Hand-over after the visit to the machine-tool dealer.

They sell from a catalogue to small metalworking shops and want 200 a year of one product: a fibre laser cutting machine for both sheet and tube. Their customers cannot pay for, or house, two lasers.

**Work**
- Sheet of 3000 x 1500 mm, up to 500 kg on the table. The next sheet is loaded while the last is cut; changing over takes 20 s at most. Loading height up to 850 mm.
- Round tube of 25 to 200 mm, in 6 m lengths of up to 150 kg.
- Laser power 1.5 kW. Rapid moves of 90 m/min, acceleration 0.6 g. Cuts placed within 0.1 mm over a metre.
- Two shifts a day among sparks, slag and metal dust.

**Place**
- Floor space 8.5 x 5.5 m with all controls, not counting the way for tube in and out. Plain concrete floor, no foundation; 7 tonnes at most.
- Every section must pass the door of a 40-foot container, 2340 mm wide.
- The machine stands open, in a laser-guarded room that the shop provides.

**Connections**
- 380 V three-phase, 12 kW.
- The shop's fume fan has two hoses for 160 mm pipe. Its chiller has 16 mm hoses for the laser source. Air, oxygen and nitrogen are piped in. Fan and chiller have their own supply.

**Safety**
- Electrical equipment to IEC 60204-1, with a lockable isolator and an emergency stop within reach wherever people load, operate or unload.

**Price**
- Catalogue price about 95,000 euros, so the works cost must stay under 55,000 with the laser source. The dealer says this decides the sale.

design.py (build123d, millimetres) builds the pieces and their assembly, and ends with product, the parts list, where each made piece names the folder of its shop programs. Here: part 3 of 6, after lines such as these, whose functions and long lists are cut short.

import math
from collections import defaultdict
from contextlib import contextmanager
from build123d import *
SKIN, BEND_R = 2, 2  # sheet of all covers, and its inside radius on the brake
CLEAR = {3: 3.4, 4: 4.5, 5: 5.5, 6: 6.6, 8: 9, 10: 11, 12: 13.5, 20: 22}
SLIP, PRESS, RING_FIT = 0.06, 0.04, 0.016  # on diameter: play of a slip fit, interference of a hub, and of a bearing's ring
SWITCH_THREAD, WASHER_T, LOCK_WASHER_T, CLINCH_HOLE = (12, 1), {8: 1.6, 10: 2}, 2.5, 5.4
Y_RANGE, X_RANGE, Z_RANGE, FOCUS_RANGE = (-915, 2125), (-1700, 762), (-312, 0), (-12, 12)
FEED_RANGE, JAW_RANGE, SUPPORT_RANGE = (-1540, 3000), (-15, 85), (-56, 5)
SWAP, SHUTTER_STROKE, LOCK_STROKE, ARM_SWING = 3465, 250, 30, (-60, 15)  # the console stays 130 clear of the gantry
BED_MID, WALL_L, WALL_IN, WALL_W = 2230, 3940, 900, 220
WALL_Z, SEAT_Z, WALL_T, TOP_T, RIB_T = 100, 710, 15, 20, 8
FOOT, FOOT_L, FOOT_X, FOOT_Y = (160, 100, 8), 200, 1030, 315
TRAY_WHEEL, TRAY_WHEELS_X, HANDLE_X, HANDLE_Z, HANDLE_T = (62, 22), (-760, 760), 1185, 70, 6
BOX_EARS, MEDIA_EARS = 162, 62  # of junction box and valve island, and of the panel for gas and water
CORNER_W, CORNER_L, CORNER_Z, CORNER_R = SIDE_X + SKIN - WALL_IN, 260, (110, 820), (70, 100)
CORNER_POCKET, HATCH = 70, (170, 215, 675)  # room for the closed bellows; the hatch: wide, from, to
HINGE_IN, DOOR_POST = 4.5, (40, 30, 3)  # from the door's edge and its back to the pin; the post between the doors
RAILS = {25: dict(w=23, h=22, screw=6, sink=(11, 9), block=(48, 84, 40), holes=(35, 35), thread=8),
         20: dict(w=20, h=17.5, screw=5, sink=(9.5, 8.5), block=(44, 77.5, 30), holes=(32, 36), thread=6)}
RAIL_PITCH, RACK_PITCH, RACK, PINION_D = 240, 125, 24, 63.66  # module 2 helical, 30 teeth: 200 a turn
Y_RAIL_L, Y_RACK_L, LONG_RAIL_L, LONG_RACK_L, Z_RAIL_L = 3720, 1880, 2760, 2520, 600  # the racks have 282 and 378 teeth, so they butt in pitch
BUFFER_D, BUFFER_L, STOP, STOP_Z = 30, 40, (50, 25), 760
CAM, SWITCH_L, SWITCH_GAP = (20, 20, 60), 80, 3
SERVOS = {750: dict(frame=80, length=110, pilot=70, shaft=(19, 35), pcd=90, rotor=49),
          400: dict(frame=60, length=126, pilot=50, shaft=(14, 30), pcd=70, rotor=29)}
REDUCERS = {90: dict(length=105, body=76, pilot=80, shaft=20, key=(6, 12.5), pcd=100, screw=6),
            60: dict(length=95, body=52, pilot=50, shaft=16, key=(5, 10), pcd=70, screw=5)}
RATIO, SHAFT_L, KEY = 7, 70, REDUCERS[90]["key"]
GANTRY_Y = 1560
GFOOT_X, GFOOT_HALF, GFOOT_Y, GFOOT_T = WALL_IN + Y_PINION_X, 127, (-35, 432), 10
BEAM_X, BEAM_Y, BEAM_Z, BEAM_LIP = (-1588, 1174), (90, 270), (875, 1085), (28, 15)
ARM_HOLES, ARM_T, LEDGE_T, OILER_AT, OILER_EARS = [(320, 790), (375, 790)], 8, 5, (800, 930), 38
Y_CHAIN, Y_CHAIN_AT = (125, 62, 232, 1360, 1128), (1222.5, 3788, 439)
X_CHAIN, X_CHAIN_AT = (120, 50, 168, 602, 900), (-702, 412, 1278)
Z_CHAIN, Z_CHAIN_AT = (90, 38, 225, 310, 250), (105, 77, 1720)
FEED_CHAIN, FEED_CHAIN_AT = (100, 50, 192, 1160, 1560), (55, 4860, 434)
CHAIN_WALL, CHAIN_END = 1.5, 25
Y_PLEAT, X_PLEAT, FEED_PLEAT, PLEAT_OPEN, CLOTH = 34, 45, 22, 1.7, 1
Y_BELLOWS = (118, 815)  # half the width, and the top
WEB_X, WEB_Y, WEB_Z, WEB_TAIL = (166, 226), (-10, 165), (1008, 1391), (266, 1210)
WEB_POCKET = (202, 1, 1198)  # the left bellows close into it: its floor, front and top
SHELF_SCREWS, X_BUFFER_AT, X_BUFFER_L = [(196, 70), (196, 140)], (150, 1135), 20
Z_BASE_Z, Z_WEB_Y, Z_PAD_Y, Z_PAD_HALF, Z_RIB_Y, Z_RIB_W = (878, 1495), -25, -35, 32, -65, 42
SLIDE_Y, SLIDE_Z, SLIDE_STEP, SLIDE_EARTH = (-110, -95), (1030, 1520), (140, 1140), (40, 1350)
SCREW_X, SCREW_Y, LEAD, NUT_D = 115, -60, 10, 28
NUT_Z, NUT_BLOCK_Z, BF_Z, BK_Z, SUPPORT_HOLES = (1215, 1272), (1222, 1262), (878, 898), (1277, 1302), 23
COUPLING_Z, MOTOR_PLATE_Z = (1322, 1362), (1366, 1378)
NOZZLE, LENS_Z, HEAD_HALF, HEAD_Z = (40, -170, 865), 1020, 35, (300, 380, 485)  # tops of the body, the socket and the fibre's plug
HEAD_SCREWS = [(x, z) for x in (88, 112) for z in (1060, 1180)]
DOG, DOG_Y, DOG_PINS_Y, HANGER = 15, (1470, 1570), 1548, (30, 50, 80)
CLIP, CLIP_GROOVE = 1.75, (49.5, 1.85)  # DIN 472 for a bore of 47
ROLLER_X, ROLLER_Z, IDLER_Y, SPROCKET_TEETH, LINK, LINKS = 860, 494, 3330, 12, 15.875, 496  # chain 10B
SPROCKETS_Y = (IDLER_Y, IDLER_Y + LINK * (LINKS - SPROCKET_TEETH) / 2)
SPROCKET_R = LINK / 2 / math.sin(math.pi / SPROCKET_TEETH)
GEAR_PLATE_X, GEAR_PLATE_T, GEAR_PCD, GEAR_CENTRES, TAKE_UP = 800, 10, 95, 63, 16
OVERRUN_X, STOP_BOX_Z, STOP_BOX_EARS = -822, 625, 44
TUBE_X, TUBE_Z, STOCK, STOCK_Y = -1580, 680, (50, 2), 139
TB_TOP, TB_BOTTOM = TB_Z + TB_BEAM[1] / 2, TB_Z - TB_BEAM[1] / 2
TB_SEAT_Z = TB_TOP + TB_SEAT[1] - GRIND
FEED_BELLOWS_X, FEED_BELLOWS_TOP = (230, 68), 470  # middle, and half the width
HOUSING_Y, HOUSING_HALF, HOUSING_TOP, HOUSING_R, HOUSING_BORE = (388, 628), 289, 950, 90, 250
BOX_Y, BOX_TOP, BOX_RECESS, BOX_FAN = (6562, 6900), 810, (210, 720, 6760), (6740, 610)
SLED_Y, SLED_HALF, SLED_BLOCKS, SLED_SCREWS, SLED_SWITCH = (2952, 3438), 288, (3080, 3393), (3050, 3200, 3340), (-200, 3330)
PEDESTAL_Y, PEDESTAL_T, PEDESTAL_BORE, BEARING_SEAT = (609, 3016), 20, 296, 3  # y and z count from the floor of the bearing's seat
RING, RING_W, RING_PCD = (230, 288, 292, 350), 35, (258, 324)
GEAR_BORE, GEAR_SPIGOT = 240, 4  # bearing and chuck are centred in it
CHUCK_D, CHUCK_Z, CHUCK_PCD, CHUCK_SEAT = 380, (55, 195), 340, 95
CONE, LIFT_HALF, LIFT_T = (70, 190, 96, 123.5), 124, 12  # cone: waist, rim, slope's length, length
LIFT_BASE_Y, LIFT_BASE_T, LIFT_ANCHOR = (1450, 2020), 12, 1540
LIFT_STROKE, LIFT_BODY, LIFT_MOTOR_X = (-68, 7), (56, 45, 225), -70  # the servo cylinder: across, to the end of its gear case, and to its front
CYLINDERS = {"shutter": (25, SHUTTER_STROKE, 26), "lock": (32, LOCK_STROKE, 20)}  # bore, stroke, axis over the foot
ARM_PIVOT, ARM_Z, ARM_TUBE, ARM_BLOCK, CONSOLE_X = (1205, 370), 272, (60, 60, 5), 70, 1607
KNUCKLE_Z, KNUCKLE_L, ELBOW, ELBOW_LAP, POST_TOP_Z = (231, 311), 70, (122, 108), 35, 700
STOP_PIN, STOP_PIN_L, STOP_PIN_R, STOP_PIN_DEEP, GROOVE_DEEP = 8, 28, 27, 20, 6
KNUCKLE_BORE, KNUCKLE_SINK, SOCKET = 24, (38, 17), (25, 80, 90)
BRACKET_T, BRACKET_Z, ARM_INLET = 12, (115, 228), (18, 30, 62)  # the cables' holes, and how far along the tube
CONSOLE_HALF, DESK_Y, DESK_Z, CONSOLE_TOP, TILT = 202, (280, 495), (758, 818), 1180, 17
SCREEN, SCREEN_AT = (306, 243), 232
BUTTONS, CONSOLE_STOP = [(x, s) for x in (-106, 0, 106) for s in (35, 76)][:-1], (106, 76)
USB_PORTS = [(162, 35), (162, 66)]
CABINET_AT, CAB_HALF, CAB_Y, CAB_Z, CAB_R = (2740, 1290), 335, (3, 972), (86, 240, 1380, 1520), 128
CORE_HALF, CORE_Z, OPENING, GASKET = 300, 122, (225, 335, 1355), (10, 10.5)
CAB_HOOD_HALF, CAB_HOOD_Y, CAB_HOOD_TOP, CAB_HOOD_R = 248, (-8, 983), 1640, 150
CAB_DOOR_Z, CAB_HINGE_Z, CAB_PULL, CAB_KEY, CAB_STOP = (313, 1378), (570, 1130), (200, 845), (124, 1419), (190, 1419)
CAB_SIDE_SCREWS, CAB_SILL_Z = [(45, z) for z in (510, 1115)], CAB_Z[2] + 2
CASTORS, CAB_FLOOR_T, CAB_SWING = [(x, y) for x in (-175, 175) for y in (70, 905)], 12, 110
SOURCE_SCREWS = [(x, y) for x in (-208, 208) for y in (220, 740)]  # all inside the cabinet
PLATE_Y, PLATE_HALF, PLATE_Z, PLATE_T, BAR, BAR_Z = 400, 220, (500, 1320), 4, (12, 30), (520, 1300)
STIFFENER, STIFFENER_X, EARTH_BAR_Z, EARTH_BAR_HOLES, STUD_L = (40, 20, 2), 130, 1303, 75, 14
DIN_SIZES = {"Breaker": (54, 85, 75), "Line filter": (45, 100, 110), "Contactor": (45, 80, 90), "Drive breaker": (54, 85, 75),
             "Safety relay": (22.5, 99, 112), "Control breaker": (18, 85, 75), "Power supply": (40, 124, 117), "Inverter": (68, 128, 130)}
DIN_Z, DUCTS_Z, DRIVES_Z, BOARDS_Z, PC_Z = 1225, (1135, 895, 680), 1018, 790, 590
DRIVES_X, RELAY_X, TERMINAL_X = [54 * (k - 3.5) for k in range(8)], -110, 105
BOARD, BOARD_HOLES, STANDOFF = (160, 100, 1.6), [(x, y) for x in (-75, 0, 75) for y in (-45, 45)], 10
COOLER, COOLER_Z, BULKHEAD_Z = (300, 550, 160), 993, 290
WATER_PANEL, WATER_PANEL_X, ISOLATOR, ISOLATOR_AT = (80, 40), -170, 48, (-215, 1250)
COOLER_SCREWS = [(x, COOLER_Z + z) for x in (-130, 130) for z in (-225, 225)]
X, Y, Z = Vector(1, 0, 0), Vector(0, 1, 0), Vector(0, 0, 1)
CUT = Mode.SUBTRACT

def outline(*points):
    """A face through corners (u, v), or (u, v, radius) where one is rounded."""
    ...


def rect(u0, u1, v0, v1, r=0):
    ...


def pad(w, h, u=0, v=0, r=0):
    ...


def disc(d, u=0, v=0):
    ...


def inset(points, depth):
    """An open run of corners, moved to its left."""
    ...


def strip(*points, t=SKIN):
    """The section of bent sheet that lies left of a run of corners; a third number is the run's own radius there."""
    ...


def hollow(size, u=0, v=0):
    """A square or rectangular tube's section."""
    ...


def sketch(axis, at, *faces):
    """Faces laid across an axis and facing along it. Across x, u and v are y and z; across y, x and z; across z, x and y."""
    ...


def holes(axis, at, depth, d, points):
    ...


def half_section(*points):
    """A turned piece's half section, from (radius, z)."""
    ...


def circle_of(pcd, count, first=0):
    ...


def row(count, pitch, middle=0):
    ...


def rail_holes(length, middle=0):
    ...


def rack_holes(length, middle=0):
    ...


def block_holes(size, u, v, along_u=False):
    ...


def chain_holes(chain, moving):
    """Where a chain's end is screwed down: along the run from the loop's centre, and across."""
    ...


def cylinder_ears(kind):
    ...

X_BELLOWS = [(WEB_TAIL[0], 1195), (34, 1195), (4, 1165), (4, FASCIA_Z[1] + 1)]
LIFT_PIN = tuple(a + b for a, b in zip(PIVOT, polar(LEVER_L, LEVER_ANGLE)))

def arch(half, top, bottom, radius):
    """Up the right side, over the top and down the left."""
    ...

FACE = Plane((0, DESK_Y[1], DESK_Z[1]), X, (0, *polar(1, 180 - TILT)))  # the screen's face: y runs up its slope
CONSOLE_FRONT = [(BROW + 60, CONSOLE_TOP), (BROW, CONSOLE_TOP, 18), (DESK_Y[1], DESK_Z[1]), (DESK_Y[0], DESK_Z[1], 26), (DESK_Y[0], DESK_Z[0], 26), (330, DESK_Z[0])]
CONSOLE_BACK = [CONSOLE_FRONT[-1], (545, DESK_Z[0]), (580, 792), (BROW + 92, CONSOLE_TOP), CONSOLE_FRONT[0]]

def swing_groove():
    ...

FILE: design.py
def make_arm_knuckle():
    """Swings on a shoulder screw; a pin in its curved groove ends the swing."""
    r, high, groove = ARM_BLOCK / 2, KNUCKLE_Z[1] - KNUCKLE_Z[0], swing_groove()
    with BuildPart() as part:
        extrude(sketch(Z, KNUCKLE_Z[0], disc(ARM_BLOCK) + rect(0, KNUCKLE_L, -r, r)), high)
        holes(Z, KNUCKLE_Z[0], high, KNUCKLE_BORE, [(0, 0)])
        holes(Z, KNUCKLE_Z[1] - KNUCKLE_SINK[1], KNUCKLE_SINK[1], KNUCKLE_SINK[0], [(0, 0)])
        extrude(groove, GROOVE_DEEP, Z, mode=CUT)
    return part.part


def make_friction_washer():
    with BuildPart() as part:
        extrude(sketch(Z, 0, disc(45) - disc(24.5)), KNUCKLE_Z[0] - BRACKET_Z[1])
    return part.part


def make_arm_tube():
    with BuildPart() as part:
        extrude(sketch(X, 0, hollow(ARM_TUBE)), CONSOLE_X - ELBOW[0] + ELBOW_LAP - ARM_PIVOT[0] - KNUCKLE_L)
        holes(Z, -ARM_TUBE[1] / 2, ARM_TUBE[2], ARM_INLET[0], [(x, 0) for x in ARM_INLET[1:]])  # the cables go in
    return part.part


# The elbow is a welded sleeve over both tubes; its origin is where arm and post cross.
ELBOW_R, ELBOW_T = ARM_BLOCK / 2, (ARM_BLOCK - ARM_TUBE[0]) / 2
HEEL_RUN = [(-ELBOW[0], -ELBOW_R), (-17, -ELBOW_R, 2 * ELBOW_T), (ELBOW_R, 17, 2 * ELBOW_T), (ELBOW_R, ELBOW[1])]
THROAT_RUN = [(-ELBOW_R, ELBOW[1]), (-ELBOW_R, 62, ELBOW_T), (-62, ELBOW_R, ELBOW_T), (-ELBOW[0], ELBOW_R)]


def elbow_strap(run):
    with BuildPart() as part:
        extrude(sketch(Y, -ARM_TUBE[0] / 2, strip(*run, t=ELBOW_T)), ARM_TUBE[0])
    return part.part


def make_elbow_heel():
    return elbow_strap(HEEL_RUN)


def make_elbow_throat():
    return elbow_strap(THROAT_RUN)


def make_elbow_cheek():
    with BuildPart() as part:
        extrude(sketch(Y, -ELBOW_T / 2, outline(*HEEL_RUN, *THROAT_RUN)), ELBOW_T)
    return part.part


def make_arm_post():
    bottom = ARM_Z + ELBOW[1] - ELBOW_LAP
    with BuildPart() as part:
        extrude(sketch(Z, bottom, hollow(ARM_TUBE)), POST_TOP_Z - bottom)
    return part.part


def make_console_socket():
    high, (bore, neck, flange) = DESK_Z[0] - POST_TOP_Z, (d / 2 for d in SOCKET)
    with BuildPart() as part:
        revolve(half_section((bore, 0), (neck, 0), (neck, high - 16), (flange, high - 11), (flange, high), (bore, high)), Axis.Z)
    return part.part


def make_console_face():
    with BuildPart() as part:
        extrude(sketch(X, SKIN - CONSOLE_HALF, strip(*CONSOLE_FRONT)), 2 * (CONSOLE_HALF - SKIN))
        windows = [pad(SCREEN[0] - 14, SCREEN[1] - 14, 0, SCREEN_AT), *(disc(22.3, *p) for p in (*BUTTONS, CONSOLE_STOP)), *(pad(16, 9, *p) for p in USB_PORTS)]
        extrude([FACE.location * w for w in windows], -SKIN, mode=CUT)
    return part.part


def make_console_back():
    with BuildPart() as part:
        extrude(sketch(X, SKIN - CONSOLE_HALF, strip(*CONSOLE_BACK)), 2 * (CONSOLE_HALF - SKIN))
        holes(Z, DESK_Z[0], SKIN, 25, [(0, ARM_PIVOT[1])])
    return part.part


def make_console_floor():
    """Spreads the socket's hold over the thin bottom."""
    with BuildPart() as part:
        extrude(sketch(Z, DESK_Z[0] + SKIN, rect(3 - CONSOLE_HALF, CONSOLE_HALF - 3, DESK_Y[0] + 30, 538, 5)), 6)
        holes(Z, DESK_Z[0] + SKIN, 6, SOCKET[0], [(0, ARM_PIVOT[1])])
    return part.part


def make_console_side():
    with BuildPart() as part:
        front = [p if len(p) > 2 else (*p, BEND_R) for p in CONSOLE_FRONT[1:-1]]
        extrude(sketch(X, -SKIN / 2, outline(*front, *((*p, BEND_R + SKIN) for p in CONSOLE_BACK[1:-1]))), SKIN)
    return part.part


# ---------------------------------------------------------------- cabinet

TUB_RUN = [(-CAB_HALF, CAB_Z[1]), (-CAB_HALF, CAB_Z[0], 85), (CAB_HALF, CAB_Z[0], 85), (CAB_HALF, CAB_Z[1])]
PLATE_SCREWS = [(x, z) for x in (-190, 190) for z in BAR_Z]
DRIVE_SCREWS = [(x, DRIVES_Z + z) for x in DRIVES_X for z in (-88, 88)]
STRIP_SCREWS = [(x, z) for x in (-180, 180) for z in (DIN_Z, *DUCTS_Z)]
UNIT_SCREWS = [*((TERMINAL_X + x, BOARDS_Z) for x in (-92, 92)), *((x, PC_Z) for x in (-162, 162))]
EARTH_SCREWS = [(s * EARTH_BAR_HOLES, EARTH_BAR_Z) for s in (-1, 1)]
BOARD_POSTS = [(RELAY_X + x, BOARDS_Z + y) for x, y in BOARD_HOLES]


def over_the_top(ys, bottom, top, radius):
    """Up the back, over the top and down the front."""
    return [(ys[1], bottom), (ys[1], top, radius), (ys[0], top, radius), (ys[0], bottom)]


def make_cabinet_tub():
    with BuildPart() as part:
        extrude(sketch(Y, CAB_Y[0] + 2 * SKIN, strip(*TUB_RUN)), CAB_Y[1] - CAB_Y[0] - 4 * SKIN)
        holes(Z, CAB_Z[0], SKIN, CLEAR[12], CASTORS)
    return part.part


def make_cabinet_tub_end():
    with BuildPart() as part:
        extrude(sketch(Y, 0, outline(*TUB_RUN)), SKIN)
    return part.part


def make_cabinet_floor():
    with BuildPart() as part:
        extrude(sketch(Z, 0, rect(-240, 240, 30, 945, 10)), CAB_FLOOR_T)
        holes(Z, 0, CAB_FLOOR_T, 12, CASTORS)
        holes(Z, 0, CAB_FLOOR_T, 6, SOURCE_SCREWS)
    return part.part


def make_cabinet_core():
    """The dark band: front, roof and back in one, with the doorway."""
    with BuildPart() as part:
        extrude(sketch(X, -CORE_HALF, strip(*over_the_top(CAB_Y, CORE_Z, CAB_Z[3], CAB_R))), 2 * CORE_HALF)
        fillet(part.edges().filter_by(Axis.Y).group_by(Axis.Z)[0], 65)
        extrude(sketch(Y, CAB_Y[0], rect(-OPENING[0], OPENING[0], *OPENING[1:], 15)), SKIN, mode=CUT)
        extrude(sketch(Y, CAB_Y[0] - 1, rect(CAB_KEY[0] - 30, CAB_STOP[0] + 25, CAB_SILL_Z + 6, CAB_Z[3] + 20, 5)), 200, mode=CUT)  # behind key and stop button
        extrude(sketch(Y, CAB_Y[1] - SKIN, pad(COOLER[0] - 80, COOLER[1] - 90, 0, COOLER_Z, 10), pad(160, 60, 0, BULKHEAD_Z),
                       pad(*WATER_PANEL, WATER_PANEL_X, BULKHEAD_Z), pad(ISOLATOR, ISOLATOR, *ISOLATOR_AT)), SKIN, mode=CUT)
        holes(Y, CAB_Y[1] - SKIN, SKIN, CLEAR[6], COOLER_SCREWS)
    return part.part


def make_cabinet_side():
    with BuildPart() as part:
        wide, half = CAB_HALF - CORE_HALF, (CAB_Y[1] - CAB_Y[0]) / 2
        extrude(sketch(Z, CAB_Z[1], strip((0, -half), (wide, -half), (wide, half), (0, half))), CAB_Z[2] - CAB_Z[1])
        holes(X, wide - SKIN, SKIN, CLINCH_HOLE, [(y - half, z) for y, z in CAB_SIDE_SCREWS])
    return part.part


def make_shoulder_rim():
    half = (CAB_Y[1] - CAB_Y[0]) / 2
    with BuildPart() as part:
        extrude(sketch(X, 0, strip(*over_the_top((-half, half), CAB_Z[2], CAB_Z[3], CAB_R))), CAB_HALF - CORE_HALF - SKIN)
    return part.part


def make_shoulder_plate():
    half = (CAB_Y[1] - CAB_Y[0]) / 2
    with BuildPart() as part:
        extrude(sketch(X, CAB_HALF - CORE_HALF - SKIN, outline(*over_the_top((-half, half), CAB_Z[2], CAB_Z[3], CAB_R))), SKIN)
    return part.part


def make_cabinet_hood():
    with BuildPart() as part:
        extrude(sketch(X, SKIN - CAB_HOOD_HALF, strip(*over_the_top(CAB_HOOD_Y, CAB_SILL_Z, CAB_HOOD_TOP, CAB_HOOD_R))), 2 * (CAB_HOOD_HALF - SKIN))
        holes(Y, CAB_HOOD_Y[0], SKIN, 22.3, [CAB_KEY, CAB_STOP])
    return part.part


def make_cabinet_hood_cheek():
    with BuildPart() as part:
        outer, inner = over_the_top(CAB_HOOD_Y, CAB_SILL_Z, CAB_HOOD_TOP, CAB_HOOD_R), over_the_top(CAB_Y, CAB_SILL_Z, CAB_Z[3], CAB_R)
        extrude(sketch(X, -SKIN / 2, outline(*outer, *inner[::-1])), SKIN)
    return part.part


def make_hood_sill():
    """Shuts the slot between the cabinet's hood and its core."""
    with BuildPart() as part:
        extrude(sketch(Z, CAB_SILL_Z, pad(2 * (CAB_HOOD_HALF - SKIN), CAB_Y[0] - CAB_HOOD_Y[0] - SKIN)), SKIN)
    return part.part


def make_cabinet_door():
    half = CAB_HOOD_HALF - SKIN
    with BuildPart() as part:
        extrude(sketch(Y, CAB_HOOD_Y[0], outline((-half, CAB_DOOR_Z[1]), (-half, CAB_DOOR_Z[0], 55), (half, CAB_DOOR_Z[0], 55), (half, CAB_DOOR_Z[1]))), SKIN)
        extrude(sketch(Y, CAB_HOOD_Y[0], pad(22, 90, *CAB_PULL, 2)), SKIN, mode=CUT)
    return part.part


def make_door_stiffener():
    with BuildPart() as part:
        extrude(sketch(Z, OPENING[1] + 30, hollow(STIFFENER, 0, STIFFENER[1] / 2)), CAB_DOOR_Z[1] - OPENING[1] - 60)
    return part.part


def make_cabinet_bar():
    with BuildPart() as part:
        extrude(sketch(X, SKIN - CAB_HALF, pad(*BAR, BAR[0] / 2, 0)), 2 * (CAB_HALF - SKIN))
        holes(Y, 0, BAR[0], 6, [(x, 0) for x, _ in PLATE_SCREWS[::2]])
    return part.part


def make_mounting_plate():
    with BuildPart() as part:
        extrude(sketch(Y, 0, rect(-PLATE_HALF, PLATE_HALF, *PLATE_Z, 5)), PLATE_T)
        holes(Y, 0, PLATE_T, CLEAR[6], PLATE_SCREWS)
        holes(Y, 0, PLATE_T, 4, DRIVE_SCREWS + STRIP_SCREWS + UNIT_SCREWS + EARTH_SCREWS)
        holes(Y, 0, PLATE_T, 3, BOARD_POSTS)
    return part.part


def make_relay_board():
    with BuildPart() as part:
        extrude(sketch(Z, 0, pad(*BOARD[:2])), BOARD[2])
        holes(Z, 0, BOARD[2], 3.2, BOARD_HOLES)
    return part.part


# ---------------------------------------------------------------- bought parts, to their catalogue sizes

def turned(*points):
    with BuildPart() as part:
        revolve(half_section(*points), Axis.Z)
    return part.part


def ring(bore, outside, z0, z1):
    return turned((bore / 2, z0), (outside / 2, z0), (outside / 2, z1), (bore / 2, z1))


def hexagon(flats):
    return outline(*circle_of(flats / math.cos(math.radians(30)), 6))


def make_screw(kind, d, length):
    """ISO 4762 cap, ISO 7380 button, ISO 10642 countersunk or ISO 4026 set screw."""
    cap = {3: 5.5, 4: 7, 5: 8.5, 6: 10, 8: 13, 10: 16}[d] / 2
    dome = {3: 5.7, 4: 7.6, 5: 9.5, 6: 10.5, 8: 14, 10: 17.5}[d] / 2
    head = {"Cap": [(d / 2, 0), (cap, 0), (cap, d), (0, d)], "Button": [(d / 2, 0), (dome, 0), (dome, 0.1 * d), (0.4 * d, 0.55 * d), (0, 0.55 * d)],
            "Flat": [(d / 2, -0.62 * d), (1.12 * d, 0), (0, 0)], "Set": [(d / 2, 0), (0, 0)]}[kind]
    with BuildPart() as part:
        revolve(half_section((0, -length), (d / 2, -length), *head), Axis.Z)
        extrude(sketch(Z, head[-1][1] - 0.35 * d, hexagon(d * (0.8 if kind == "Cap" else 0.5 if kind == "Set" else 0.62))), 0.35 * d, mode=CUT)
    return part.part

def make_nut(d):
    flats, high = {5: (8, 4.7), 8: (13, 6.8), 20: (30, 18)}[d]
    with BuildPart() as part:
        extrude(sketch(Z, 0, hexagon(flats) - disc(d)), high)
    return part.part


def make_link_nut():
    """ISO 7040 M5."""
    with BuildPart() as part:
        add(make_nut(5))
        add(ring(5, 7.5, 4.7, 6.2))
    return part.part


def make_switch_nut():
    with BuildPart() as part:
        extrude(sketch(Z, 0, hexagon(18) - disc(SWITCH_THREAD[0])), 6)
    return part.part


def make_clinch_nut():
    return turned((2, -0.9), (CLINCH_HOLE / 2, -0.9), (CLINCH_HOLE / 2, 0), (3.95, 0), (3.95, 2), (2, 2))


def make_washer():
    return ring(8.4, 16, 0, WASHER_T[8])


def make_large_washer():
    return ring(10.5, 20, 0, WASHER_T[10])


def make_lock_washer():
    return ring(6.5, 13.5, 0, LOCK_WASHER_T)


def make_jack_screw():
    """M20 x 50 with its lock nut; the tip stands on the floor."""
    with BuildPart() as part:
        revolve(half_section((0, 0), (8.5, 0), (10, 1.5), (10, 50), (0, 50)), Axis.Z)
        extrude(sketch(Z, FOOT[2] + 18, hexagon(30)), 10)
        extrude(sketch(Z, 50, hexagon(30)), 12.5)
    return part.part


def make_earth_stud():
    """With its ring lug and nut."""
    return turned((0, 0), (4, 0), (4, 1), (6, 1), (6, 3), (5, 3), (5, 8), (3, 8), (3, STUD_L), (0, STUD_L))


def make_earth_bar():
    with BuildPart() as part:
        extrude(sketch(Z, 0, pad(2 * EARTH_BAR_HOLES + 16, 15)), 4)
        holes(Z, 0, 4, CLEAR[4], [(x, 0) for x, _ in EARTH_SCREWS])
    return part.part


def shoulder_screw(d, length, thread, thread_l, head, head_h):
    """ISO 7379; z = 0 is under the head."""
    with BuildPart() as part:
        r = d / 2 - 0.025
        revolve(half_section((0, -length - thread_l), (thread / 2, -length - thread_l), (thread / 2, -length), (r, -length), (r, 0), (head / 2, 0), (head / 2, head_h), (0, head_h)), Axis.Z)
        extrude(sketch(Z, head_h / 2, hexagon(d / 2)), head_h / 2, mode=CUT)
    return part.part


def make_pivot_screw():
    return shoulder_screw(16, LIFT_T + 0.5, 12, LIFT_T, 24, 11)


def make_arm_screw():
    return shoulder_screw(KNUCKLE_BORE, KNUCKLE_Z[1] - KNUCKLE_SINK[1] - BRACKET_Z[1], 20, 27, 36, 16)


def make_stop_pin():
    r = (STOP_PIN + PRESS) / 2
    return turned((0, 0), (r - 0.3, 0), (r, 1), (r, STOP_PIN_L), (0, STOP_PIN_L))


def rail_section(size, play=0.0):
    w, h = RAILS[size]["w"] / 2 + play, RAILS[size]["h"]
    side = [(w, 0), (w, 0.3 * h + play), (w - 3, 0.45 * h + play), (w - 3, 0.6 * h - play), (w, 0.75 * h - play), (w, h + play)]
    return outline(*side, *((-u, v) for u, v in side[::-1]))


def guide_rail(size, length):
    """HG profile rail, along y, standing on z = 0."""
    rail = RAILS[size]
    with BuildPart() as part:
        extrude(sketch(Y, -length / 2, rail_section(size)), length)
        points = [(0, y) for y in rail_holes(length)]
        holes(Z, 0, rail["h"], rail["screw"] + 1, points)
        holes(Z, rail["h"] - rail["sink"][1], rail["sink"][1], rail["sink"][0], points)
    return part.part


def make_gantry_rail():
    return guide_rail(25, Y_RAIL_L)


def make_long_rail():
    return guide_rail(25, LONG_RAIL_L)


def make_z_rail():
    return guide_rail(20, Z_RAIL_L)


def guide_block(size):
    wide, long, high = RAILS[size]["block"]
    with BuildPart() as part:
        extrude(sketch(Y, 12 - long / 2, rect(-wide / 2, wide / 2, 5, high)), long - 24)
        extrude(sketch(Y, -long / 2, rect(0.5 - wide / 2, wide / 2 - 0.5, 5, high - 0.5)), long)  # end caps with wipers
        extrude(sketch(Y, -long / 2, rail_section(size, 0.04)), long, mode=CUT)
        deep = RAILS[size]["thread"] + 3
        holes(Z, high - deep, deep, RAILS[size]["screw"], block_holes(size, 0, 0))
    return part.part


def make_guide_block():
    return guide_block(25)


def make_z_guide_block():
    return guide_block(20)


def rack(length):
    """Drawn to its pitch line, which looks toward -x."""
    with BuildPart() as part:
        extrude(sketch(Y, 0.05 - length / 2, pad(RACK, RACK, 0, RACK / 2)), length - 0.1)
        points = [(0, y) for y in rack_holes(length)]
        holes(Z, 0, RACK, 7, points)
        holes(Z, RACK - 7, 7, 11, points)
    return part.part


def make_gantry_rack():
    return rack(Y_RACK_L)


def make_long_rack():
    return rack(LONG_RACK_L)


# A geared servo stands on z = 0, the reducer's mounting face, and its output points down.

def keyed(size, tight=0):
    """A reducer's shaft with its key, DIN 6885; both are a little under size."""
    wide, top = REDUCERS[size]["key"]
    return disc(REDUCERS[size]["shaft"] - SLIP - tight) + rect(0, top, (SLIP - wide) / 2, (wide - SLIP) / 2)


def spigot(d):
    """Centres a unit in its pilot bore, with 0.04 of play and a lead-in."""
    revolve(half_section((0, -3), (d / 2 - 0.8, -3), (d / 2 - 0.02, -2.2), (d / 2 - 0.02, 0), (0, 0)), Axis.Z)


def rack_pinion(size):
    with BuildPart() as part:
        revolve(half_section((0, -SHAFT_L), (PINION_D / 2, -SHAFT_L), (PINION_D / 2, 22 - SHAFT_L), (20, 22 - SHAFT_L), (20, 34 - SHAFT_L), (0, 34 - SHAFT_L)), Axis.Z)
        extrude(sketch(Z, -SHAFT_L, keyed(size, PRESS)), 34, mode=CUT)
    return part.part


def make_rack_pinion():
    return rack_pinion(90)


def make_small_rack_pinion():
    return rack_pinion(60)


def reducer_housing(size):
    r, servo = REDUCERS[size], SERVOS[750]
    with BuildPart() as part:
        extrude(sketch(Z, 0, pad(size, size, r=4)), 10)
        spigot(r["pilot"])
        extrude(sketch(Z, 10, disc(r["body"])), r["length"] - 40)
        extrude(sketch(Z, r["length"] - 30, pad(servo["frame"], servo["frame"], r=6)), 30)
        revolve(half_section((0, -3), (15.05, -3), (15.05, 15), (r["body"] / 2 - 5, 15), (r["body"] / 2 - 5, 45), (17.55, 45), (17.55, r["length"] - 4),
                             (servo["pilot"] / 2, r["length"] - 4), (servo["pilot"] / 2, r["length"]), (0, r["length"])), Axis.Z, mode=CUT)
        holes(Z, 0, 10, r["screw"], circle_of(r["pcd"], 4, 45))
        holes(Z, r["length"] - 12, 12, 5, circle_of(servo["pcd"], 4, 45))
    return part.part


def reducer_output(size):
    """Shaft, key and planet carrier."""
    r = REDUCERS[size]
    with BuildPart() as part:
        carrier = r["body"] / 2 - 5.5
        revolve(half_section((0, -5), (15, -5), (15, 15.1), (carrier, 15.1), (carrier, 44.9), (6.5, 44.9), (6.5, 25), (0, 25)), Axis.Z)
        extrude(sketch(Z, -SHAFT_L, keyed(size)), SHAFT_L - 5)
    return part.part


def reducer_input(size):
    """Sun gear and the hub that clamps the motor's shaft."""
    top, (d, length) = REDUCERS[size]["length"], SERVOS[750]["shaft"]
    return turned((0, 26), (6, 26), (6, 46), (17.5, 46), (17.5, top - 6), (d / 2, top - 6), (d / 2, top - length), (0, top - length))


def make_reducer_housing():
    return reducer_housing(90)


def make_reducer_output():
    return reducer_output(90)


def make_reducer_input():
    return reducer_input(90)


def make_small_reducer_housing():
    return reducer_housing(60)


def make_small_reducer_output():
    return reducer_output(60)


def make_small_reducer_input():
    return reducer_input(60)


def servo_case(watts):
    """Flange on z = 0, with the encoder's cap on top and one keyed socket for power, brake and encoder."""
    s = SERVOS[watts]
    half, cut, bore = s["frame"] / 2, s["frame"] * 0.29, s["rotor"] / 2 + 0.5
    with BuildPart() as part:
        extrude(sketch(Z, 0, pad(s["frame"], s["frame"], r=6)), 8)
        spigot(s["pilot"])
        octagon = [p for k in range(4) for p in (Vector(half, cut - half).rotate(Axis.Z, 90 * k), Vector(half, half - cut).rotate(Axis.Z, 90 * k))]
        extrude(sketch(Z, 8, outline(*((p.X, p.Y) for p in octagon))), s["length"] - 30)
        extrude(sketch(Z, s["length"] - 22, disc(s["frame"] - 8)), 22)
        extrude(sketch(X, 0, disc(18, 0, s["length"] - 11)), half + 8)
        revolve(half_section((0, -3), (s["shaft"][0] / 2 + 0.05, -3), (s["shaft"][0] / 2 + 0.05, 12), (bore, 12), (bore, s["length"] - 32), (0, s["length"] - 32)), Axis.Z, mode=CUT)
        holes(Z, 0, 8, CLEAR[5], circle_of(s["pcd"], 4, 45))
    return part.part


def servo_rotor(watts):
    s = SERVOS[watts]
    (d, length), r = s["shaft"], s["rotor"] / 2
    return turned((0, -length), (d / 2 - 1, -length), (d / 2, 1 - length), (d / 2, 12.1), (r, 12.1), (r, s["length"] - 32.1), (0, s["length"] - 32.1))


def make_servo_case():
    return servo_case(750)


def make_servo_rotor():
    return servo_rotor(750)


def make_z_servo_case():
    return servo_case(400)


def make_z_servo_rotor():
    return servo_rotor(400)


def make_ball_screw():
    """16 x 10, with its ends turned for BK12 and BF12."""
    return turned((0, BF_Z[0]), (5, BF_Z[0]), (5, BF_Z[1]), (8, BF_Z[1]), (8, BK_Z[0]), (6, BK_Z[0]), (6, COUPLING_Z[0] - 4), (5, COUPLING_Z[0] - 4), (5, COUPLING_Z[0] + 16), (0, COUPLING_Z[0] + 16))


def make_ball_nut():
    with BuildPart() as part:
        revolve(half_section((8.05, NUT_Z[0]), (13.98, NUT_Z[0]), (13.98, NUT_BLOCK_Z[1]), (24, NUT_BLOCK_Z[1]), (24, NUT_Z[1]), (8.05, NUT_Z[1])), Axis.Z)
        holes(Z, NUT_BLOCK_Z[1], NUT_Z[1] - NUT_BLOCK_Z[1], CLEAR[5], circle_of(38, 4, 45))
        holes(Z, NUT_Z[1] - 5.5, 5.5, 9, circle_of(38, 4, 45))
    return part.part


def screw_support(zs):
    with BuildPart() as part:
        extrude(sketch(Z, zs[0], rect(-30, 30, -18, Z_PAD_Y - SCREW_Y) - disc(20.1)), zs[1] - zs[0])
        holes(Y, -18, 50, CLEAR[6], [(s * SUPPORT_HOLES, sum(zs) / 2) for s in (-1, 1)])
    return part.part


def make_fixed_support():
    return screw_support(BK_Z)


def make_fixed_support_ring():
    """The inner rings of the paired bearings, with their lock nut."""
    bore = (12 - RING_FIT) / 2
    return turned((bore, BK_Z[0]), (10, BK_Z[0]), (10, BK_Z[1] + 0.1), (13, BK_Z[1] + 0.1), (13, BK_Z[1] + 10), (bore, BK_Z[1] + 10))


def make_end_support():
    return screw_support(BF_Z)


def make_end_support_ring():
    return ring(10 - RING_FIT, 20, *BF_Z)


def make_coupling():
    z0, z1 = COUPLING_Z
    return turned((5, z0), (16, z0), (16, z1), (7, z1), (7, z0 + 22), (5, z0 + 22))


def make_z_buffer():
    return ring(21, 28, 0, 5)


def make_cutting_head():
    """Its origin is the nozzle's tip: nozzle, ceramic ring, window drawer, focus body, collimator, and QBH socket with the fibre's plug in it."""
    back, lens, half, (body, socket, plug_top) = SLIDE_Y[0] - NOZZLE[1], LENS_Z - NOZZLE[2], HEAD_HALF, HEAD_Z
    with BuildPart() as part:
        revolve(half_section((0, 0), (2.5, 0), (14, 14), (14, 17), (17, 17), (17, 30), (20, 30), (30, 70), (0, 70)), Axis.Z)
        extrude(sketch(Z, 70, pad(2 * half, 76, r=10)), 55)
        extrude(sketch(Z, 125, rect(-half, half, -45, back - 10, 6)), body - 125)
        extrude(sketch(Y, -48, pad(56, 14, 0, 100, 3), pad(56, 14, 0, body - 25, 3)), 12)  # window drawers
        extrude(sketch(Y, back - 10, rect(3 - half, 82, 180, 330, 6)), 10)
        revolve(half_section((0, body), (26, body), (26, socket - 35), (21, socket - 35), (21, socket), (12, socket), (12, plug_top - 30), (7, plug_top), (0, plug_top)), Axis.Z)
        revolve(half_section((0, 0), (0.75, 0), (13.5, 70), (13.5, lens - 22), (20, lens - 22), (20, lens + 22), (13.5, lens + 22), (13.5, socket - 40), (0, socket - 40)), Axis.Z, mode=CUT)
        holes(Y, back - 10, 10, CLEAR[6], [(x - NOZZLE[0], z - NOZZLE[2]) for x, z in HEAD_SCREWS])
    return part.part


def make_focus_lens():
    return turned((0, -10), (19.95, -10), (19.95, 10), (15, 10), (15, 0), (0, 4))


def make_buffer():
    return turned((0, -18), (4, -18), (4, 0), (BUFFER_D / 2, 0), (BUFFER_D / 2, BUFFER_L, 3), (0, BUFFER_L))


def make_small_buffer():
    return turned((0, -6), (3, -6), (3, 0), (10, 0), (10, X_BUFFER_L, 2), (0, X_BUFFER_L))


def grommet(bore, hole, sheet):
    """Its head lies on z = 0 and its lip behind the sheet."""
    r, lip = hole / 2, hole / 12
    return turned((bore / 2, 2), (bore / 2, -sheet - 2), (r, -sheet - 2), (r + lip, -sheet), (r, -sheet), (r, 0), (r + 2.5, 0), (r + 2.5, 2, 1))


def make_arm_grommet():
    return grommet(9.2, ARM_INLET[0], ARM_TUBE[2])


def make_proximity_switch():
    return turned((0, 0), (SWITCH_THREAD[0] / 2, 0), (SWITCH_THREAD[0] / 2, SWITCH_L), (0, SWITCH_L))


def make_pallet_switch():
    return make_proximity_switch()


def bellows(run, depth, length, stretch):
    """A pleated hood along y, with a stiff frame at each end, and pleats enough to stretch so much further."""
    folds = 2 * math.ceil((length + stretch) / (PLEAT_OPEN * depth))
    band = lambda a, b: outline(*inset(run, a), *inset(run, b)[::-1])
    frame, crest, valley = band(0, depth), band(0, CLOTH), band(depth - CLOTH, depth)
    steps = [(0, frame), *((2 + (length - 4) * k / folds, valley if k % 2 else crest) for k in range(folds + 1)), (length, frame)]
    return Solid.make_loft([Plane.XZ.offset(-y) * face.outer_wire() for y, face in steps], ruled=True)


def gantry_bellows(length, stretch):
    return bellows([p[:2] for p in arch(*Y_BELLOWS, SEAT_Z + 1, 0)], Y_PLEAT, length + CORNER_POCKET, stretch)


def make_front_bellows():
    return gantry_bellows(GANTRY_Y + GFOOT_Y[0] - CORNER_L, Y_RANGE[1])  # closes to 154 in 420


def make_rear_bellows():
    return gantry_bellows(BED_MID + WALL_L / 2 - GANTRY_Y - GFOOT_Y[1], -Y_RANGE[0])  # closes to 144 in 153


def make_left_bellows():
    return bellows(X_BELLOWS, X_PLEAT, WEB_POCKET[0] - BEAM_X[0], X_RANGE[1])  # closes to 89 in 90


def make_right_bellows():
    return bellows(X_BELLOWS, X_PLEAT, BEAM_X[1] - WEB_X[1], -X_RANGE[0])  # closes to 92 in 186


def feed_bellows(length, stretch):
    return bellows([p[:2] for p in arch(FEED_BELLOWS_X[1], FEED_BELLOWS_TOP, TB_SEAT_Z + 1, 0)], FEED_PLEAT, length, stretch)


def make_front_feed_bellows():
    return feed_bellows(SLED_Y[0] - HOUSING_Y[1], FEED_RANGE[1])  # closes to 362 in 784


def make_rear_feed_bellows():
    return feed_bellows(BOX_Y[1] - SKIN - SLED_Y[1], -FEED_RANGE[0])  # closes to 339 in 460


def energy_chain(chain):
    """The loop is centred on the origin and bulges toward -x."""
    wide, high, radius, fixed, moving = chain

    def band(outer, inner):
        u = lambda r: disc(2 * r) + rect(0, max(fixed, moving) + 10, -r, r)
        return (u(outer) - u(inner)) & (rect(-radius, fixed, -radius, 0) + rect(-radius, moving, 0, radius))

    with BuildPart() as part:
        extrude(sketch(Y, -wide / 2, band(radius, radius - high)), wide)
        extrude(sketch(Y, CHAIN_WALL - wide / 2, band(radius - CHAIN_WALL, radius - high + CHAIN_WALL)), wide - 2 * CHAIN_WALL, mode=CUT)
        for end, floor in ((fixed, -radius), (moving, radius - high)):  # the end brackets are open on top
            extrude(sketch(Z, floor + high - CHAIN_WALL, pad(2 * CHAIN_END, wide - 2 * CHAIN_WALL, end - CHAIN_END)), CHAIN_WALL, mode=CUT)
            holes(Z, floor, CHAIN_WALL, CLEAR[5], chain_holes(chain, floor > 0))
    return part.part


def make_gantry_chain():
    return energy_chain(Y_CHAIN)


def make_beam_chain():
    return energy_chain(X_CHAIN)


def make_head_chain():
    return energy_chain(Z_CHAIN)


def make_feed_chain():
    return energy_chain(FEED_CHAIN)


def air_cylinder(kind):
    """Along z from its back; the rod leaves at the top. It has a foot toward -x."""
    bore, stroke, foot = CYLINDERS[kind]
    with BuildPart() as part:
        extrude(sketch(Z, 0, disc(bore + 6)), stroke + 36)
        extrude(sketch(X, -foot, pad(2 * cylinder_ears(kind) + 16, 30, 0, 20, 4)), 6)
        extrude(sketch(X, -foot, pad(bore * 0.7, 30, 0, 20)), foot)
        holes(X, -foot, 6, CLEAR[6], [(s * cylinder_ears(kind), 20) for s in (-1, 1)])
        holes(Z, 12, stroke + 10, bore, [(0, 0)])
        holes(Z, stroke + 22, 14, round(bore * 0.4) + 0.1, [(0, 0)])
    return part.part


def piston_rod(kind, out):
    """Drawn pushed out; its shoulder stands 'out' beyond the cylinder."""
    bore, stroke, _ = CYLINDERS[kind]
    rod = round(bore * 0.4) / 2
    return turned((0, stroke + 12), (bore / 2 - 0.05, stroke + 12), (bore / 2 - 0.05, stroke + 22), (rod, stroke + 22), (rod, stroke + 36 + out), (0, stroke + 36 + out))


def make_shutter_cylinder():
    return air_cylinder("shutter")


def make_shutter_rod():
    with BuildPart() as part:
        add(piston_rod("shutter", SHUTTER_STROKE + 15))
        extrude(sketch(Z, 2 * SHUTTER_STROKE + 51, disc(8)), 12)
    return part.part


def make_lock_cylinder():
    return air_cylinder("lock")


def make_lock_rod():
    """Its tapered nose draws the pallet home."""
    with BuildPart() as part:
        add(piston_rod("lock", LOCK_STROKE))
        chamfer(part.edges().sort_by(Axis.Z)[-1], 3)
    return part.part


def make_lift_cylinder():
    """A servo cylinder along z, with an eye behind; its braked motor lies beside it, in front of a belt and gear case."""
    (wide, case, front), frame = LIFT_BODY, SERVOS[400]["frame"]
    with BuildPart() as part:
        extrude(sketch(Z, 0, rect(LIFT_MOTOR_X - frame / 2, wide / 2, -wide / 2, wide / 2, 6)), case)
        extrude(sketch(Z, case, pad(wide, wide, r=6)), front - case)
        extrude(sketch(Z, case, pad(frame, wide, LIFT_MOTOR_X, 0, 10)), SERVOS[400]["length"])
        extrude(sketch(X, -LIFT_T / 2, rect(-15, 15, -45, 20, 14) - disc(16, 0, -30)), LIFT_T)
        holes(Z, front - 65 + LIFT_STROKE[0], LIFT_STROKE[1] - LIFT_STROKE[0] + 30, 40, [(0, 0)])
        holes(Z, front - 30, 30, 20.1, [(0, 0)])
    return part.part


def make_lift_rod():
    """With its ball nut; the screw inside it is left out"""
    eye, nut = LIFT_PIN[0] - LIFT_ANCHOR - 30, LIFT_BODY[2] - 65
    with BuildPart() as part:
        revolve(half_section((0, nut), (19.95, nut), (19.95, nut + 30), (10, nut + 30), (10, eye - 26), (0, eye - 26)), Axis.Z)
        extrude(sketch(X, -LIFT_T / 2, rect(-15, 15, eye - 34, eye + 15, 6) - disc(16, 0, eye)), LIFT_T)
    return part.part


def make_wheel_bearing_outer():
    return ring(28.7, 47, 0, 14)


def make_wheel_bearing_inner():
    return ring(20, 28.6, 0, 14)


def make_tray_wheel():
    """z runs outward from the tray's wall."""
    across, wide = TRAY_WHEEL
    return turned((8.05, 2), (across / 2, 2, 2), (across / 2, 2 + wide, 2), (11.05, 2 + wide), (11.05, wide - 2), (8.05, wide - 2))


def make_tray_wheel_stud():
    wide = TRAY_WHEEL[1]
    with BuildPart() as part:
        revolve(half_section((0, -14), (4, -14), (4, 0), (11, 0), (11, 1.9), (8, 1.9), (8, wide - 1.9), (11, wide - 1.9), (11, wide + 2), (0, wide + 2)), Axis.Z)
        extrude(sketch(Z, wide - 3, hexagon(6)), 5, mode=CUT)
    return part.part


def make_roller_chain():
    """Two rows of plates round both sprockets. The slots are the way that its two attachment links travel"""
    span = SPROCKETS_Y[1] - SPROCKETS_Y[0]
    loop = lambda r: rect(-r, span + r, -r, r, r)
    with BuildPart() as part:
        extrude(sketch(X, -9.9, loop(SPROCKET_R + 7.3) - loop(SPROCKET_R - 7.3)), 19.8)
        extrude(sketch(X, -4.8, loop(SPROCKET_R + 5.5)), 9.6, mode=CUT)
        extrude(sketch(X, -9.9, *(pad(span - 200, 7.4, span / 2, s * SPROCKET_R) for s in (-1, 1))), 19.8, mode=CUT)
    return part.part


def make_attachment_link():
    """A link of the chain whose pins run on as M5 studs; z runs from the chain's middle toward the dog."""
    with BuildPart() as part:
        extrude(sketch(Z, -11.6, pad(LINK + 14, 14, r=6.5)), 1.6)
        extrude(sketch(Z, -10, *(disc(7, x) for x in row(2, LINK))), 20)
        extrude(sketch(Z, 10, *(disc(5, x) for x in row(2, LINK))), DOG + 7)
    return part.part


def make_circlip():
    with BuildPart() as part:
        extrude(sketch(Z, -CLIP, disc(CLIP_GROOVE[0]) - disc(41) - rect(0, 30, -5, 5)), CLIP)
    return part.part


def sprocket(bore, hub):
    with BuildPart() as part:
        extrude(sketch(Z, -4.5, disc(2 * SPROCKET_R + 8) - [disc(10.2, *p) for p in circle_of(2 * SPROCKET_R, SPROCKET_TEETH)]
                       - [disc(11, *p) for p in circle_of(2 * SPROCKET_R + 8, SPROCKET_TEETH)]), 9)
        extrude(sketch(Z, -hub, disc(2 * (SPROCKET_R - 7.35))), hub + 10)
        extrude(sketch(Z, -hub, bore), hub + 10, mode=CUT)
    return part.part


def make_drive_sprocket():
    return sprocket(disc(25 - PRESS) + rect(0, 15.5, -4, 4), 30)


def make_idler_sprocket():
    return sprocket(disc(25.1), 10)


def make_idler_stud():
    wall = WALL_IN - ROLLER_X
    with BuildPart() as part:
        revolve(half_section((0, -10.1), (12.5, -10.1), (12.5, 10.1), (15, 10.1), (15, wall), (8, wall), (8, wall + WALL_T), (0, wall + WALL_T)), Axis.Z)
        extrude(sketch(Z, -16.1, hexagon(30)), 6)
    return part.part


def make_gearmotor():
    """Worm box with its motor and brake hanging below; the origin is on its output, in the mounting face."""
    with BuildPart() as part:
        extrude(sketch(X, -120, rect(-65, 120, -75, 60, 12)), 120)
        extrude(sketch(Z, -300, disc(160, -85, GEAR_CENTRES)), 225)
        extrude(sketch(Z, -365, disc(150, -85, GEAR_CENTRES)), 65)
        extrude(sketch(Y, -55, pad(80, 90, -85, -190, 6)), 60)  # terminal box
        holes(X, -100, 100, 25.1, [(0, 0)])
        holes(X, -18, 18, 8, circle_of(GEAR_PCD, 4, 45))
    return part.part


def make_gearmotor_shaft():
    reach = ROLLER_X - GEAR_PLATE_X
    with BuildPart() as part:
        extrude(sketch(Z, -99.9, disc(25)), 109.9 + reach)
        extrude(sketch(Z, reach - 30, rect(0, 15.5, -4, 4)), 40)
    return part.part


def make_levelling_foot():
    with BuildPart() as part:
        revolve(half_section((0, 0), (60, 0), (60, 10), (30, 20), (27, 20), (27, 70), (10, 70), (10, TB_BOTTOM - 24), (0, TB_BOTTOM - 24)), Axis.Z)
        extrude(sketch(Z, 70, hexagon(46)), 45)
    return part.part


def make_chuck_bearing_outer():
    with BuildPart() as part:
        add(ring(RING[2] - 3.9, RING[3] - SLIP, 0, RING_W - 2))
        holes(Z, 0, 18, 8, circle_of(RING_PCD[1], 6))
    return part.part


def make_chuck_bearing_inner():
    with BuildPart() as part:
        add(ring(RING[0], RING[1], 2, RING_W))
        add(ring(RING[0], GEAR_BORE - SLIP, RING_W, RING_W + GEAR_SPIGOT))
        holes(Z, RING_W - 16, 16, 8, circle_of(RING_PCD[0], 6))
    return part.part


def chuck_body(bore):
    with BuildPart() as part:
        r, (z0, z1) = CHUCK_D / 2, CHUCK_Z
        revolve(half_section((bore / 2, z0 + 10), (140, z0 + 10), (140, z0), (r, z0), (r, z0 + 50), (r - 4, z0 + 50), (r - 4, z0 + 60), (r, z0 + 60),
                             (r, z1 - 4), (r - 4, z1), (bore / 2, z1)), Axis.Z)
        add(ring(RING[0], GEAR_BORE - SLIP, z0 - GEAR_SPIGOT, z0 + 10))
    return part.part


def chuck_screws(first):
    holes(Z, CHUCK_Z[0], CHUCK_Z[1], CLEAR[10], circle_of(CHUCK_PCD, 4, first))
    holes(Z, CHUCK_SEAT, CHUCK_Z[1], 18, circle_of(CHUCK_PCD, 4, first))


ROLLER_JAWS_Z = (160, 125, 160, 125)  # two pairs, one behind the other


def make_front_chuck():
    near, far = STOCK[0] / 2 + JAW_RANGE[0], STOCK[0] / 2 + JAW_RANGE[1] + 30
    with BuildPart() as part:
        add(chuck_body(RING[0]))
        for k, z in enumerate(ROLLER_JAWS_Z):
            extrude(sketch(Z, z, rect(near, far, -122, 122).rotate(Axis.Z, 90 * k)), 30, mode=CUT)
        chuck_screws(0)
    return part.part


def make_roller_jaw():
    """x = 0 touches the tube."""
    with BuildPart() as part:
        extrude(sketch(Z, 0.05, rect(0, 30, -121.95, 121.95) - rect(0, 24, -70, 70)), 29.9)
        extrude(sketch(Y, -70, disc(22, 11, 15)), 140)
    return part.part


def make_rear_chuck():
    near, far, top = STOCK[0] / 2 + JAW_RANGE[0] + 25, STOCK[0] / 2 + JAW_RANGE[1] + 70, CHUCK_Z[1]
    with BuildPart() as part:
        add(chuck_body(0))
        holes(Z, CHUCK_Z[0], 90, RING[0], [(0, 0)])
        for k in range(4):
            extrude(sketch(Z, top - 22, rect(near, far, -22, 22).rotate(Axis.Z, 45 + 90 * k)), 12, mode=CUT)
            extrude(sketch(Z, top - 10, rect(near, far, -14, 14).rotate(Axis.Z, 45 + 90 * k)), 10, mode=CUT)
        chuck_screws(0)
    return part.part


def make_grip_jaw():
    with BuildPart() as part:
        extrude(sketch(Z, -21.95, rect(25, 70, -21.95, 21.95)), 11.9)
        extrude(sketch(Z, -10.05, rect(25, 70, -13.95, 13.95)), 10.1)
        for high, back in ((20, 70), (48, 40)):
            extrude(sketch(Z, 0.05, outline((0, -6), (14, -18), (back, -18), (back, 18), (14, 18), (0, 6))), high)
    return part.part


def make_tube_stock():
    return ring(STOCK[0] - 2 * STOCK[1], STOCK[0], CHUCK_Z[1], PEDESTAL_Y[1] - STOCK_Y)


def hinge_barrel(z0, z1):
    extrude(sketch(Z, z0, disc(8)), z1 - z0)


def make_hinge_pin():
    """The half on the frame; its hook reaches round the door's edge."""
    with BuildPart() as part:
        hinge_barrel(-25, 0)
        extrude(sketch(Z, 0, disc(4.9)), 20)
        extrude(sketch(Z, -25, outline((-2, 0), (2, 0), (2, 8), (12, 8), (12, -HINGE_IN), (24, -HINGE_IN), (24, 0), (16, 0), (16, 12), (-2, 12))), 24)
    return part.part


def make_hinge_socket():
    with BuildPart() as part:
        hinge_barrel(0, 25)
        extrude(sketch(Z, 1, rect(-24, 0, -HINGE_IN, -1.5)), 24)
        holes(Z, 0, 21, 5, [(0, 0)])
    return part.part


def make_left_hinge_pin():
    return mirror(make_hinge_pin(), Plane.YZ)


def make_left_hinge_socket():
    return mirror(make_hinge_socket(), Plane.YZ)


def make_cabinet_hinge_pin():
    with BuildPart() as part:
        hinge_barrel(-40, 0)
        extrude(sketch(Z, 0, disc(4.9)), 20)
        extrude(sketch(Z, -40, rect(0, 8, 1.5, HINGE_IN)), 39)
    return part.part


def make_cabinet_hinge_socket():
    with BuildPart() as part:
        hinge_barrel(0, 40)
        extrude(sketch(Z, 1, rect(0, 8, -HINGE_IN, -1.5)), 39)
        holes(Z, 0, 21, 5, [(0, 0)])
    return part.part


def make_magnet():
    return turned((0, 0), (5, 0), (5, 3), (0, 3))


def make_door_gasket():
    """A hollow strip with a magnet in it, all round the doorway; the shut door squeezes it by a seventh."""
    (half, low, high), (wide, thick) = OPENING, GASKET
    frame = lambda more: rect(-half - more, half + more, low - more, high + more, 15 + more)
    with BuildPart() as part:
        extrude(sketch(Y, CAB_HOOD_Y[0] + SKIN, frame(1 + wide) - frame(1)), thick)
    return part.part


def snap_in(body, rim, rim_h, depth, barb):
    """A part for a panel cut-out: its rim stands on z = 0 and a barb catches behind the sheet."""
    with BuildPart() as part:
        extrude(sketch(Z, 0, rim), rim_h)
        extrude(sketch(Z, -depth, body), depth)
        extrude(sketch(Z, -SKIN - 2.05, barb), 2)
    return part.part


def snap_in_box(w, h, margin, rim_h, depth, r=2):
    return snap_in(pad(w - 0.3, h - 0.3, r=2), pad(w + 2 * margin, h + 2 * margin, r=r), rim_h, depth, pad(w + 1, h / 2))


def snap_in_round(rim, rim_h):
    return snap_in(disc(22), disc(rim), rim_h, 40, pad(23.2, 4))


def make_door_pull():
    return snap_in_box(10, 80, 2, 3, 12, 6)


def make_cabinet_lock():
    """A recessed pull round a quarter-turn lock; two pegs end the turn."""
    with BuildPart() as part:
        add(snap_in_box(22, 90, 5, 3, 8, 15))
        extrude(sketch(Z, -4, pad(14, 80, r=6)), 7, mode=CUT)
        extrude(sketch(Z, -16.5, rect(-10.8, -8, 6, 10), rect(6, 10.8, -12, -8)), 8.5)
        holes(Z, -8, 4, 10.1, [(0, 0)])
    return part.part


def make_lock_cam():
    """Drawn open. A square key turns its tongue behind the doorway's edge."""
    with BuildPart() as part:
        revolve(half_section((0, -13.5), (6, -13.5), (6, -8.1), (5, -8.1), (5, -3.9), (6, -3.9), (6, -3), (0, -3)), Axis.Z)
        extrude(sketch(Z, -3, pad(7, 7)), 5)
        extrude(sketch(Z, -16.5, disc(16) + rect(-8, 8, 0, 42)), 3)
    return part.part


def make_filter_fan():
    with BuildPart() as part:
        add(snap_in_box(125, 125, 12, 8, 55, 8))
        extrude(sketch(Z, 4, *(disc(d) - disc(d - 14) - pad(8, 140) - pad(140, 8) for d in (60, 90, 120))), 4, mode=CUT)
    return part.part


def make_screen():
    return snap_in_box(SCREEN[0] - 14, SCREEN[1] - 14, 7, 2, 40)


def make_push_button():
    with BuildPart() as part:
        add(snap_in_round(28, 3))
        extrude(sketch(Z, 3, disc(19)), 2)
    return part.part


def make_usb_socket():
    with BuildPart() as part:
        add(snap_in_box(16, 9, 2, 1.5, 22))
        extrude(sketch(Z, -7, pad(12.5, 5)), 8.5, mode=CUT)
    return part.part


def make_key_switch():
    with BuildPart() as part:
        add(snap_in_round(30, 10))
        extrude(sketch(Z, 6, pad(2, 12)), 4, mode=CUT)
    return part.part


def make_stop_button():
    with BuildPart() as part:
        add(snap_in_round(29, 14))
        revolve(half_section((0, 14), (20, 14), (20, 26, 7), (0, 26)), Axis.Z)
    return part.part


def make_console_stop():
    """Its head is no larger than the push buttons beside it."""
    with BuildPart() as part:
        add(snap_in_round(28, 3))
        revolve(half_section((0, 3), (8, 3), (8, 8), (14, 8), (14, 14, 4), (0, 14)), Axis.Z)
    return part.part


def make_stop_box():
    with BuildPart() as part:
        add(eared_box(70, 70, 55, STOP_BOX_EARS, 5))
        revolve(half_section((0, 55), (14, 55), (14, 69), (20, 69), (20, 81, 7), (0, 81)), Axis.Z)
    return part.part


def make_isolator():
    """Its handle takes a padlock when it is off."""
    with BuildPart() as part:
        add(snap_in_box(ISOLATOR, ISOLATOR, 9, 12, 70, 6))
        extrude(sketch(Z, 12, pad(14, 56, r=6)), 22)
        holes(X, -7, 14, 8, [(16, 24)])
    return part.part


def make_water_bulkhead():
    return snap_in_box(*WATER_PANEL, 10, 25, 20, 6)


def make_bulkhead():
    return snap_in_box(160, 60, 10, 25, 20, 6)


def make_keyboard():
    with BuildPart() as part:
        extrude(sketch(Z, 0, pad(290, 115, r=6)), 12)
        extrude(sketch(Z, 12, *(pad(16, 16, x, y) for x in row(14, 19) for y in row(5, 19))), 4)
    return part.part


def make_mouse():
    with BuildPart() as part:
        loft([sketch(Z, z, pad(w, long, r=w * 0.45))[0] for z, w, long in ((0, 58, 104), (14, 62, 108), (28, 50, 84), (36, 20, 36))])
    return part.part


def make_castor():
    with BuildPart() as part:
        revolve(half_section((0, 68), (40, 68), (40, CAB_Z[0]), (6, CAB_Z[0]), (6, CAB_Z[0] + SKIN + CAB_FLOOR_T), (0, CAB_Z[0] + SKIN + CAB_FLOOR_T)), Axis.Z)  # M12 stem
        extrude(sketch(X, -32, outline((-34, 68), (-16, 22, 6), (16, 22, 6), (34, 68))), 64)
        extrude(sketch(X, -25, disc(64, 0, 32)), 50)
    return part.part


def eared_box(w, h, deep, ears, screw, upright=False):
    """A unit for a panel, standing on z = 0, with a screw through an ear at each side."""
    points = [(0, s * ears) if upright else (s * ears, 0) for s in (-1, 1)]
    with BuildPart() as part:
        extrude(sketch(Z, 0, pad(w, h, r=2)), deep)
        extrude(sketch(Z, 0, pad(w - 6, 2 * ears + 12) if upright else pad(2 * ears + 14, min(h - 6, 40))), 3)
        holes(Z, 0, 3, CLEAR[screw], points)
    return part.part


def make_valve_block():
    with BuildPart() as part:
        add(eared_box(100, 50, 40, 58, 6))
        extrude(sketch(Y, 25, *(pad(24, 30, x, 20) for x in row(3, 32))), 40)  # oxygen, nitrogen and proportional valve
    return part.part


def make_oil_pump():
    with BuildPart() as part:
        add(eared_box(100, 70, 90, 58, 6))
        extrude(sketch(Y, -150, disc(84, 0, 46)), 115)
    return part.part


def make_oil_distributor():
    return eared_box(60, 30, 25, OILER_EARS, 5)


def make_junction_box():
    return eared_box(300, 140, 80, BOX_EARS, 6)


def make_media_panel():
    """An open block of bulkhead unions, well away from the junction box."""
    return eared_box(110, 140, 80, MEDIA_EARS, 6)


def make_valve_island():
    with BuildPart() as part:
        add(eared_box(300, 140, 70, BOX_EARS, 6))
        extrude(sketch(Z, 70, *(pad(18, 110, x) for x in row(12, 22))), 20)  # a valve to each shutter, lock and chuck
    return part.part


def make_servo_drive():
    with BuildPart() as part:
        add(eared_box(50, 160, 165, 88, 4, True))
        extrude(sketch(Z, 165, pad(14, 90, -12, -20), pad(12, 30, 10, 45), pad(12, 30, 10, -45)), 12)  # plugs
    return part.part


def make_terminal_board():
    with BuildPart() as part:
        add(eared_box(170, 110, 20, 92, 4))
        extrude(sketch(Z, 20, pad(160, 14, 0, 42), pad(160, 14, 0, -42), pad(70, 14)), 15)
    return part.part


def make_industrial_pc():
    with BuildPart() as part:
        add(eared_box(300, 110, 150, 162, 4))
        extrude(sketch(Z, 140, *(pad(6, 110, x) for x in row(15, 18))), 10, mode=CUT)
    return part.part


def make_wiring_duct():
    with BuildPart() as part:
        extrude(sketch(X, -210, rect(-20, 20, 0, 60) - rect(-18.5, 18.5, 2, 60)), 420)
        extrude(sketch(Y, -20, *(rect(x - 9, x + 9, 12, 60) for x in row(15, 27))), 40, mode=CUT)
        holes(Z, 0, 2, CLEAR[4], [(-180, 0), (180, 0)])
    return part.part


def make_din_rail():
    """EN 60715, 35 x 7.5."""
    with BuildPart() as part:
        side = [(13.5, 0), (13.5, 6.5), (17.5, 6.5), (17.5, 7.5), (12.5, 7.5), (12.5, 1)]
        extrude(sketch(X, -210, outline(*side, *((-u, v) for u, v in side[::-1]))), 420)
        holes(Z, 0, 1, CLEAR[4], [(-180, 0), (180, 0)])
    return part.part

def din_unit(name):
    w, h, deep = DIN_SIZES[name]
    with BuildPart() as part:
        extrude(sketch(Z, 1, pad(w, h)), deep * 0.7)
        extrude(sketch(Z, 1, pad(w, h / 2)), deep)
        extrude(sketch(X, -w / 2, rect(-16, 16, 1, 6.5), rect(-17.55, 17.55, 6.5, 7.5)), w, mode=CUT)  # hook and sprung latch
    return part.part


def make_breaker():
    return din_unit("Breaker")


def make_drive_breaker():
    return din_unit("Drive breaker")


def make_control_breaker():
    return din_unit("Control breaker")


def make_line_filter():
    return din_unit("Line filter")


def make_contactor():
    return din_unit("Contactor")


def make_safety_relay():
    return din_unit("Safety relay")


def make_power_supply():
    return din_unit("Power supply")


def make_inverter():
    return din_unit("Inverter")


def make_board_standoff():
    with BuildPart() as part:
        extrude(sketch(Z, 0, hexagon(5.5)), STANDOFF)
        extrude(sketch(Z, -5, disc(3)), 5)
        holes(Z, STANDOFF - 6, 6, 3, [(0, 0)])
    return part.part


def make_laser_source():
    with BuildPart() as part:
        extrude(sketch(Z, 0, pad(390, 600, r=4)), 132)
        extrude(sketch(Z, 0, pad(436, 560, r=4)), 4)
        holes(Z, 0, 4, CLEAR[6], [(x, y - 480) for x, y in SOURCE_SCREWS])
    return part.part


def make_cooler():
    with BuildPart() as part:
        extrude(sketch(Z, 0, pad(*COOLER[:2], r=8)), COOLER[2])
        extrude(sketch(Z, COOLER[2] - 4, *(pad(220, 10, 0, y, 4) for y in row(16, 24))), 4, mode=CUT)
        holes(Z, 0, 14, 6, [(x, z - COOLER_Z) for x, z in COOLER_SCREWS])
    return part.part


# ---------------------------------------------------------------- where each copy stands, in the order of assembly

PLACES, BODIES, SCREWS = defaultdict(list), defaultdict(list, frame=[]), {}
PORTS = {}  # where a cable plugs in; z looks out
JOINS, JOINTS, COUPLES, DRIVES, STOPS, SLINGS, ORDER = [], [], [], [], [], [], []
benches = [ORDER]
HOME, ABOUT = Location(), Rot(0, 0, 180)


def facing(origin, z, x=None):
    return (Plane(origin, z_dir=z) if x is None else Plane(origin, x_dir=x, z_dir=z)).location


def point(place, *xyz):
    return (place * Pos(*xyz)).position


def heading(place, way):
    return point(place, *way) - place.position
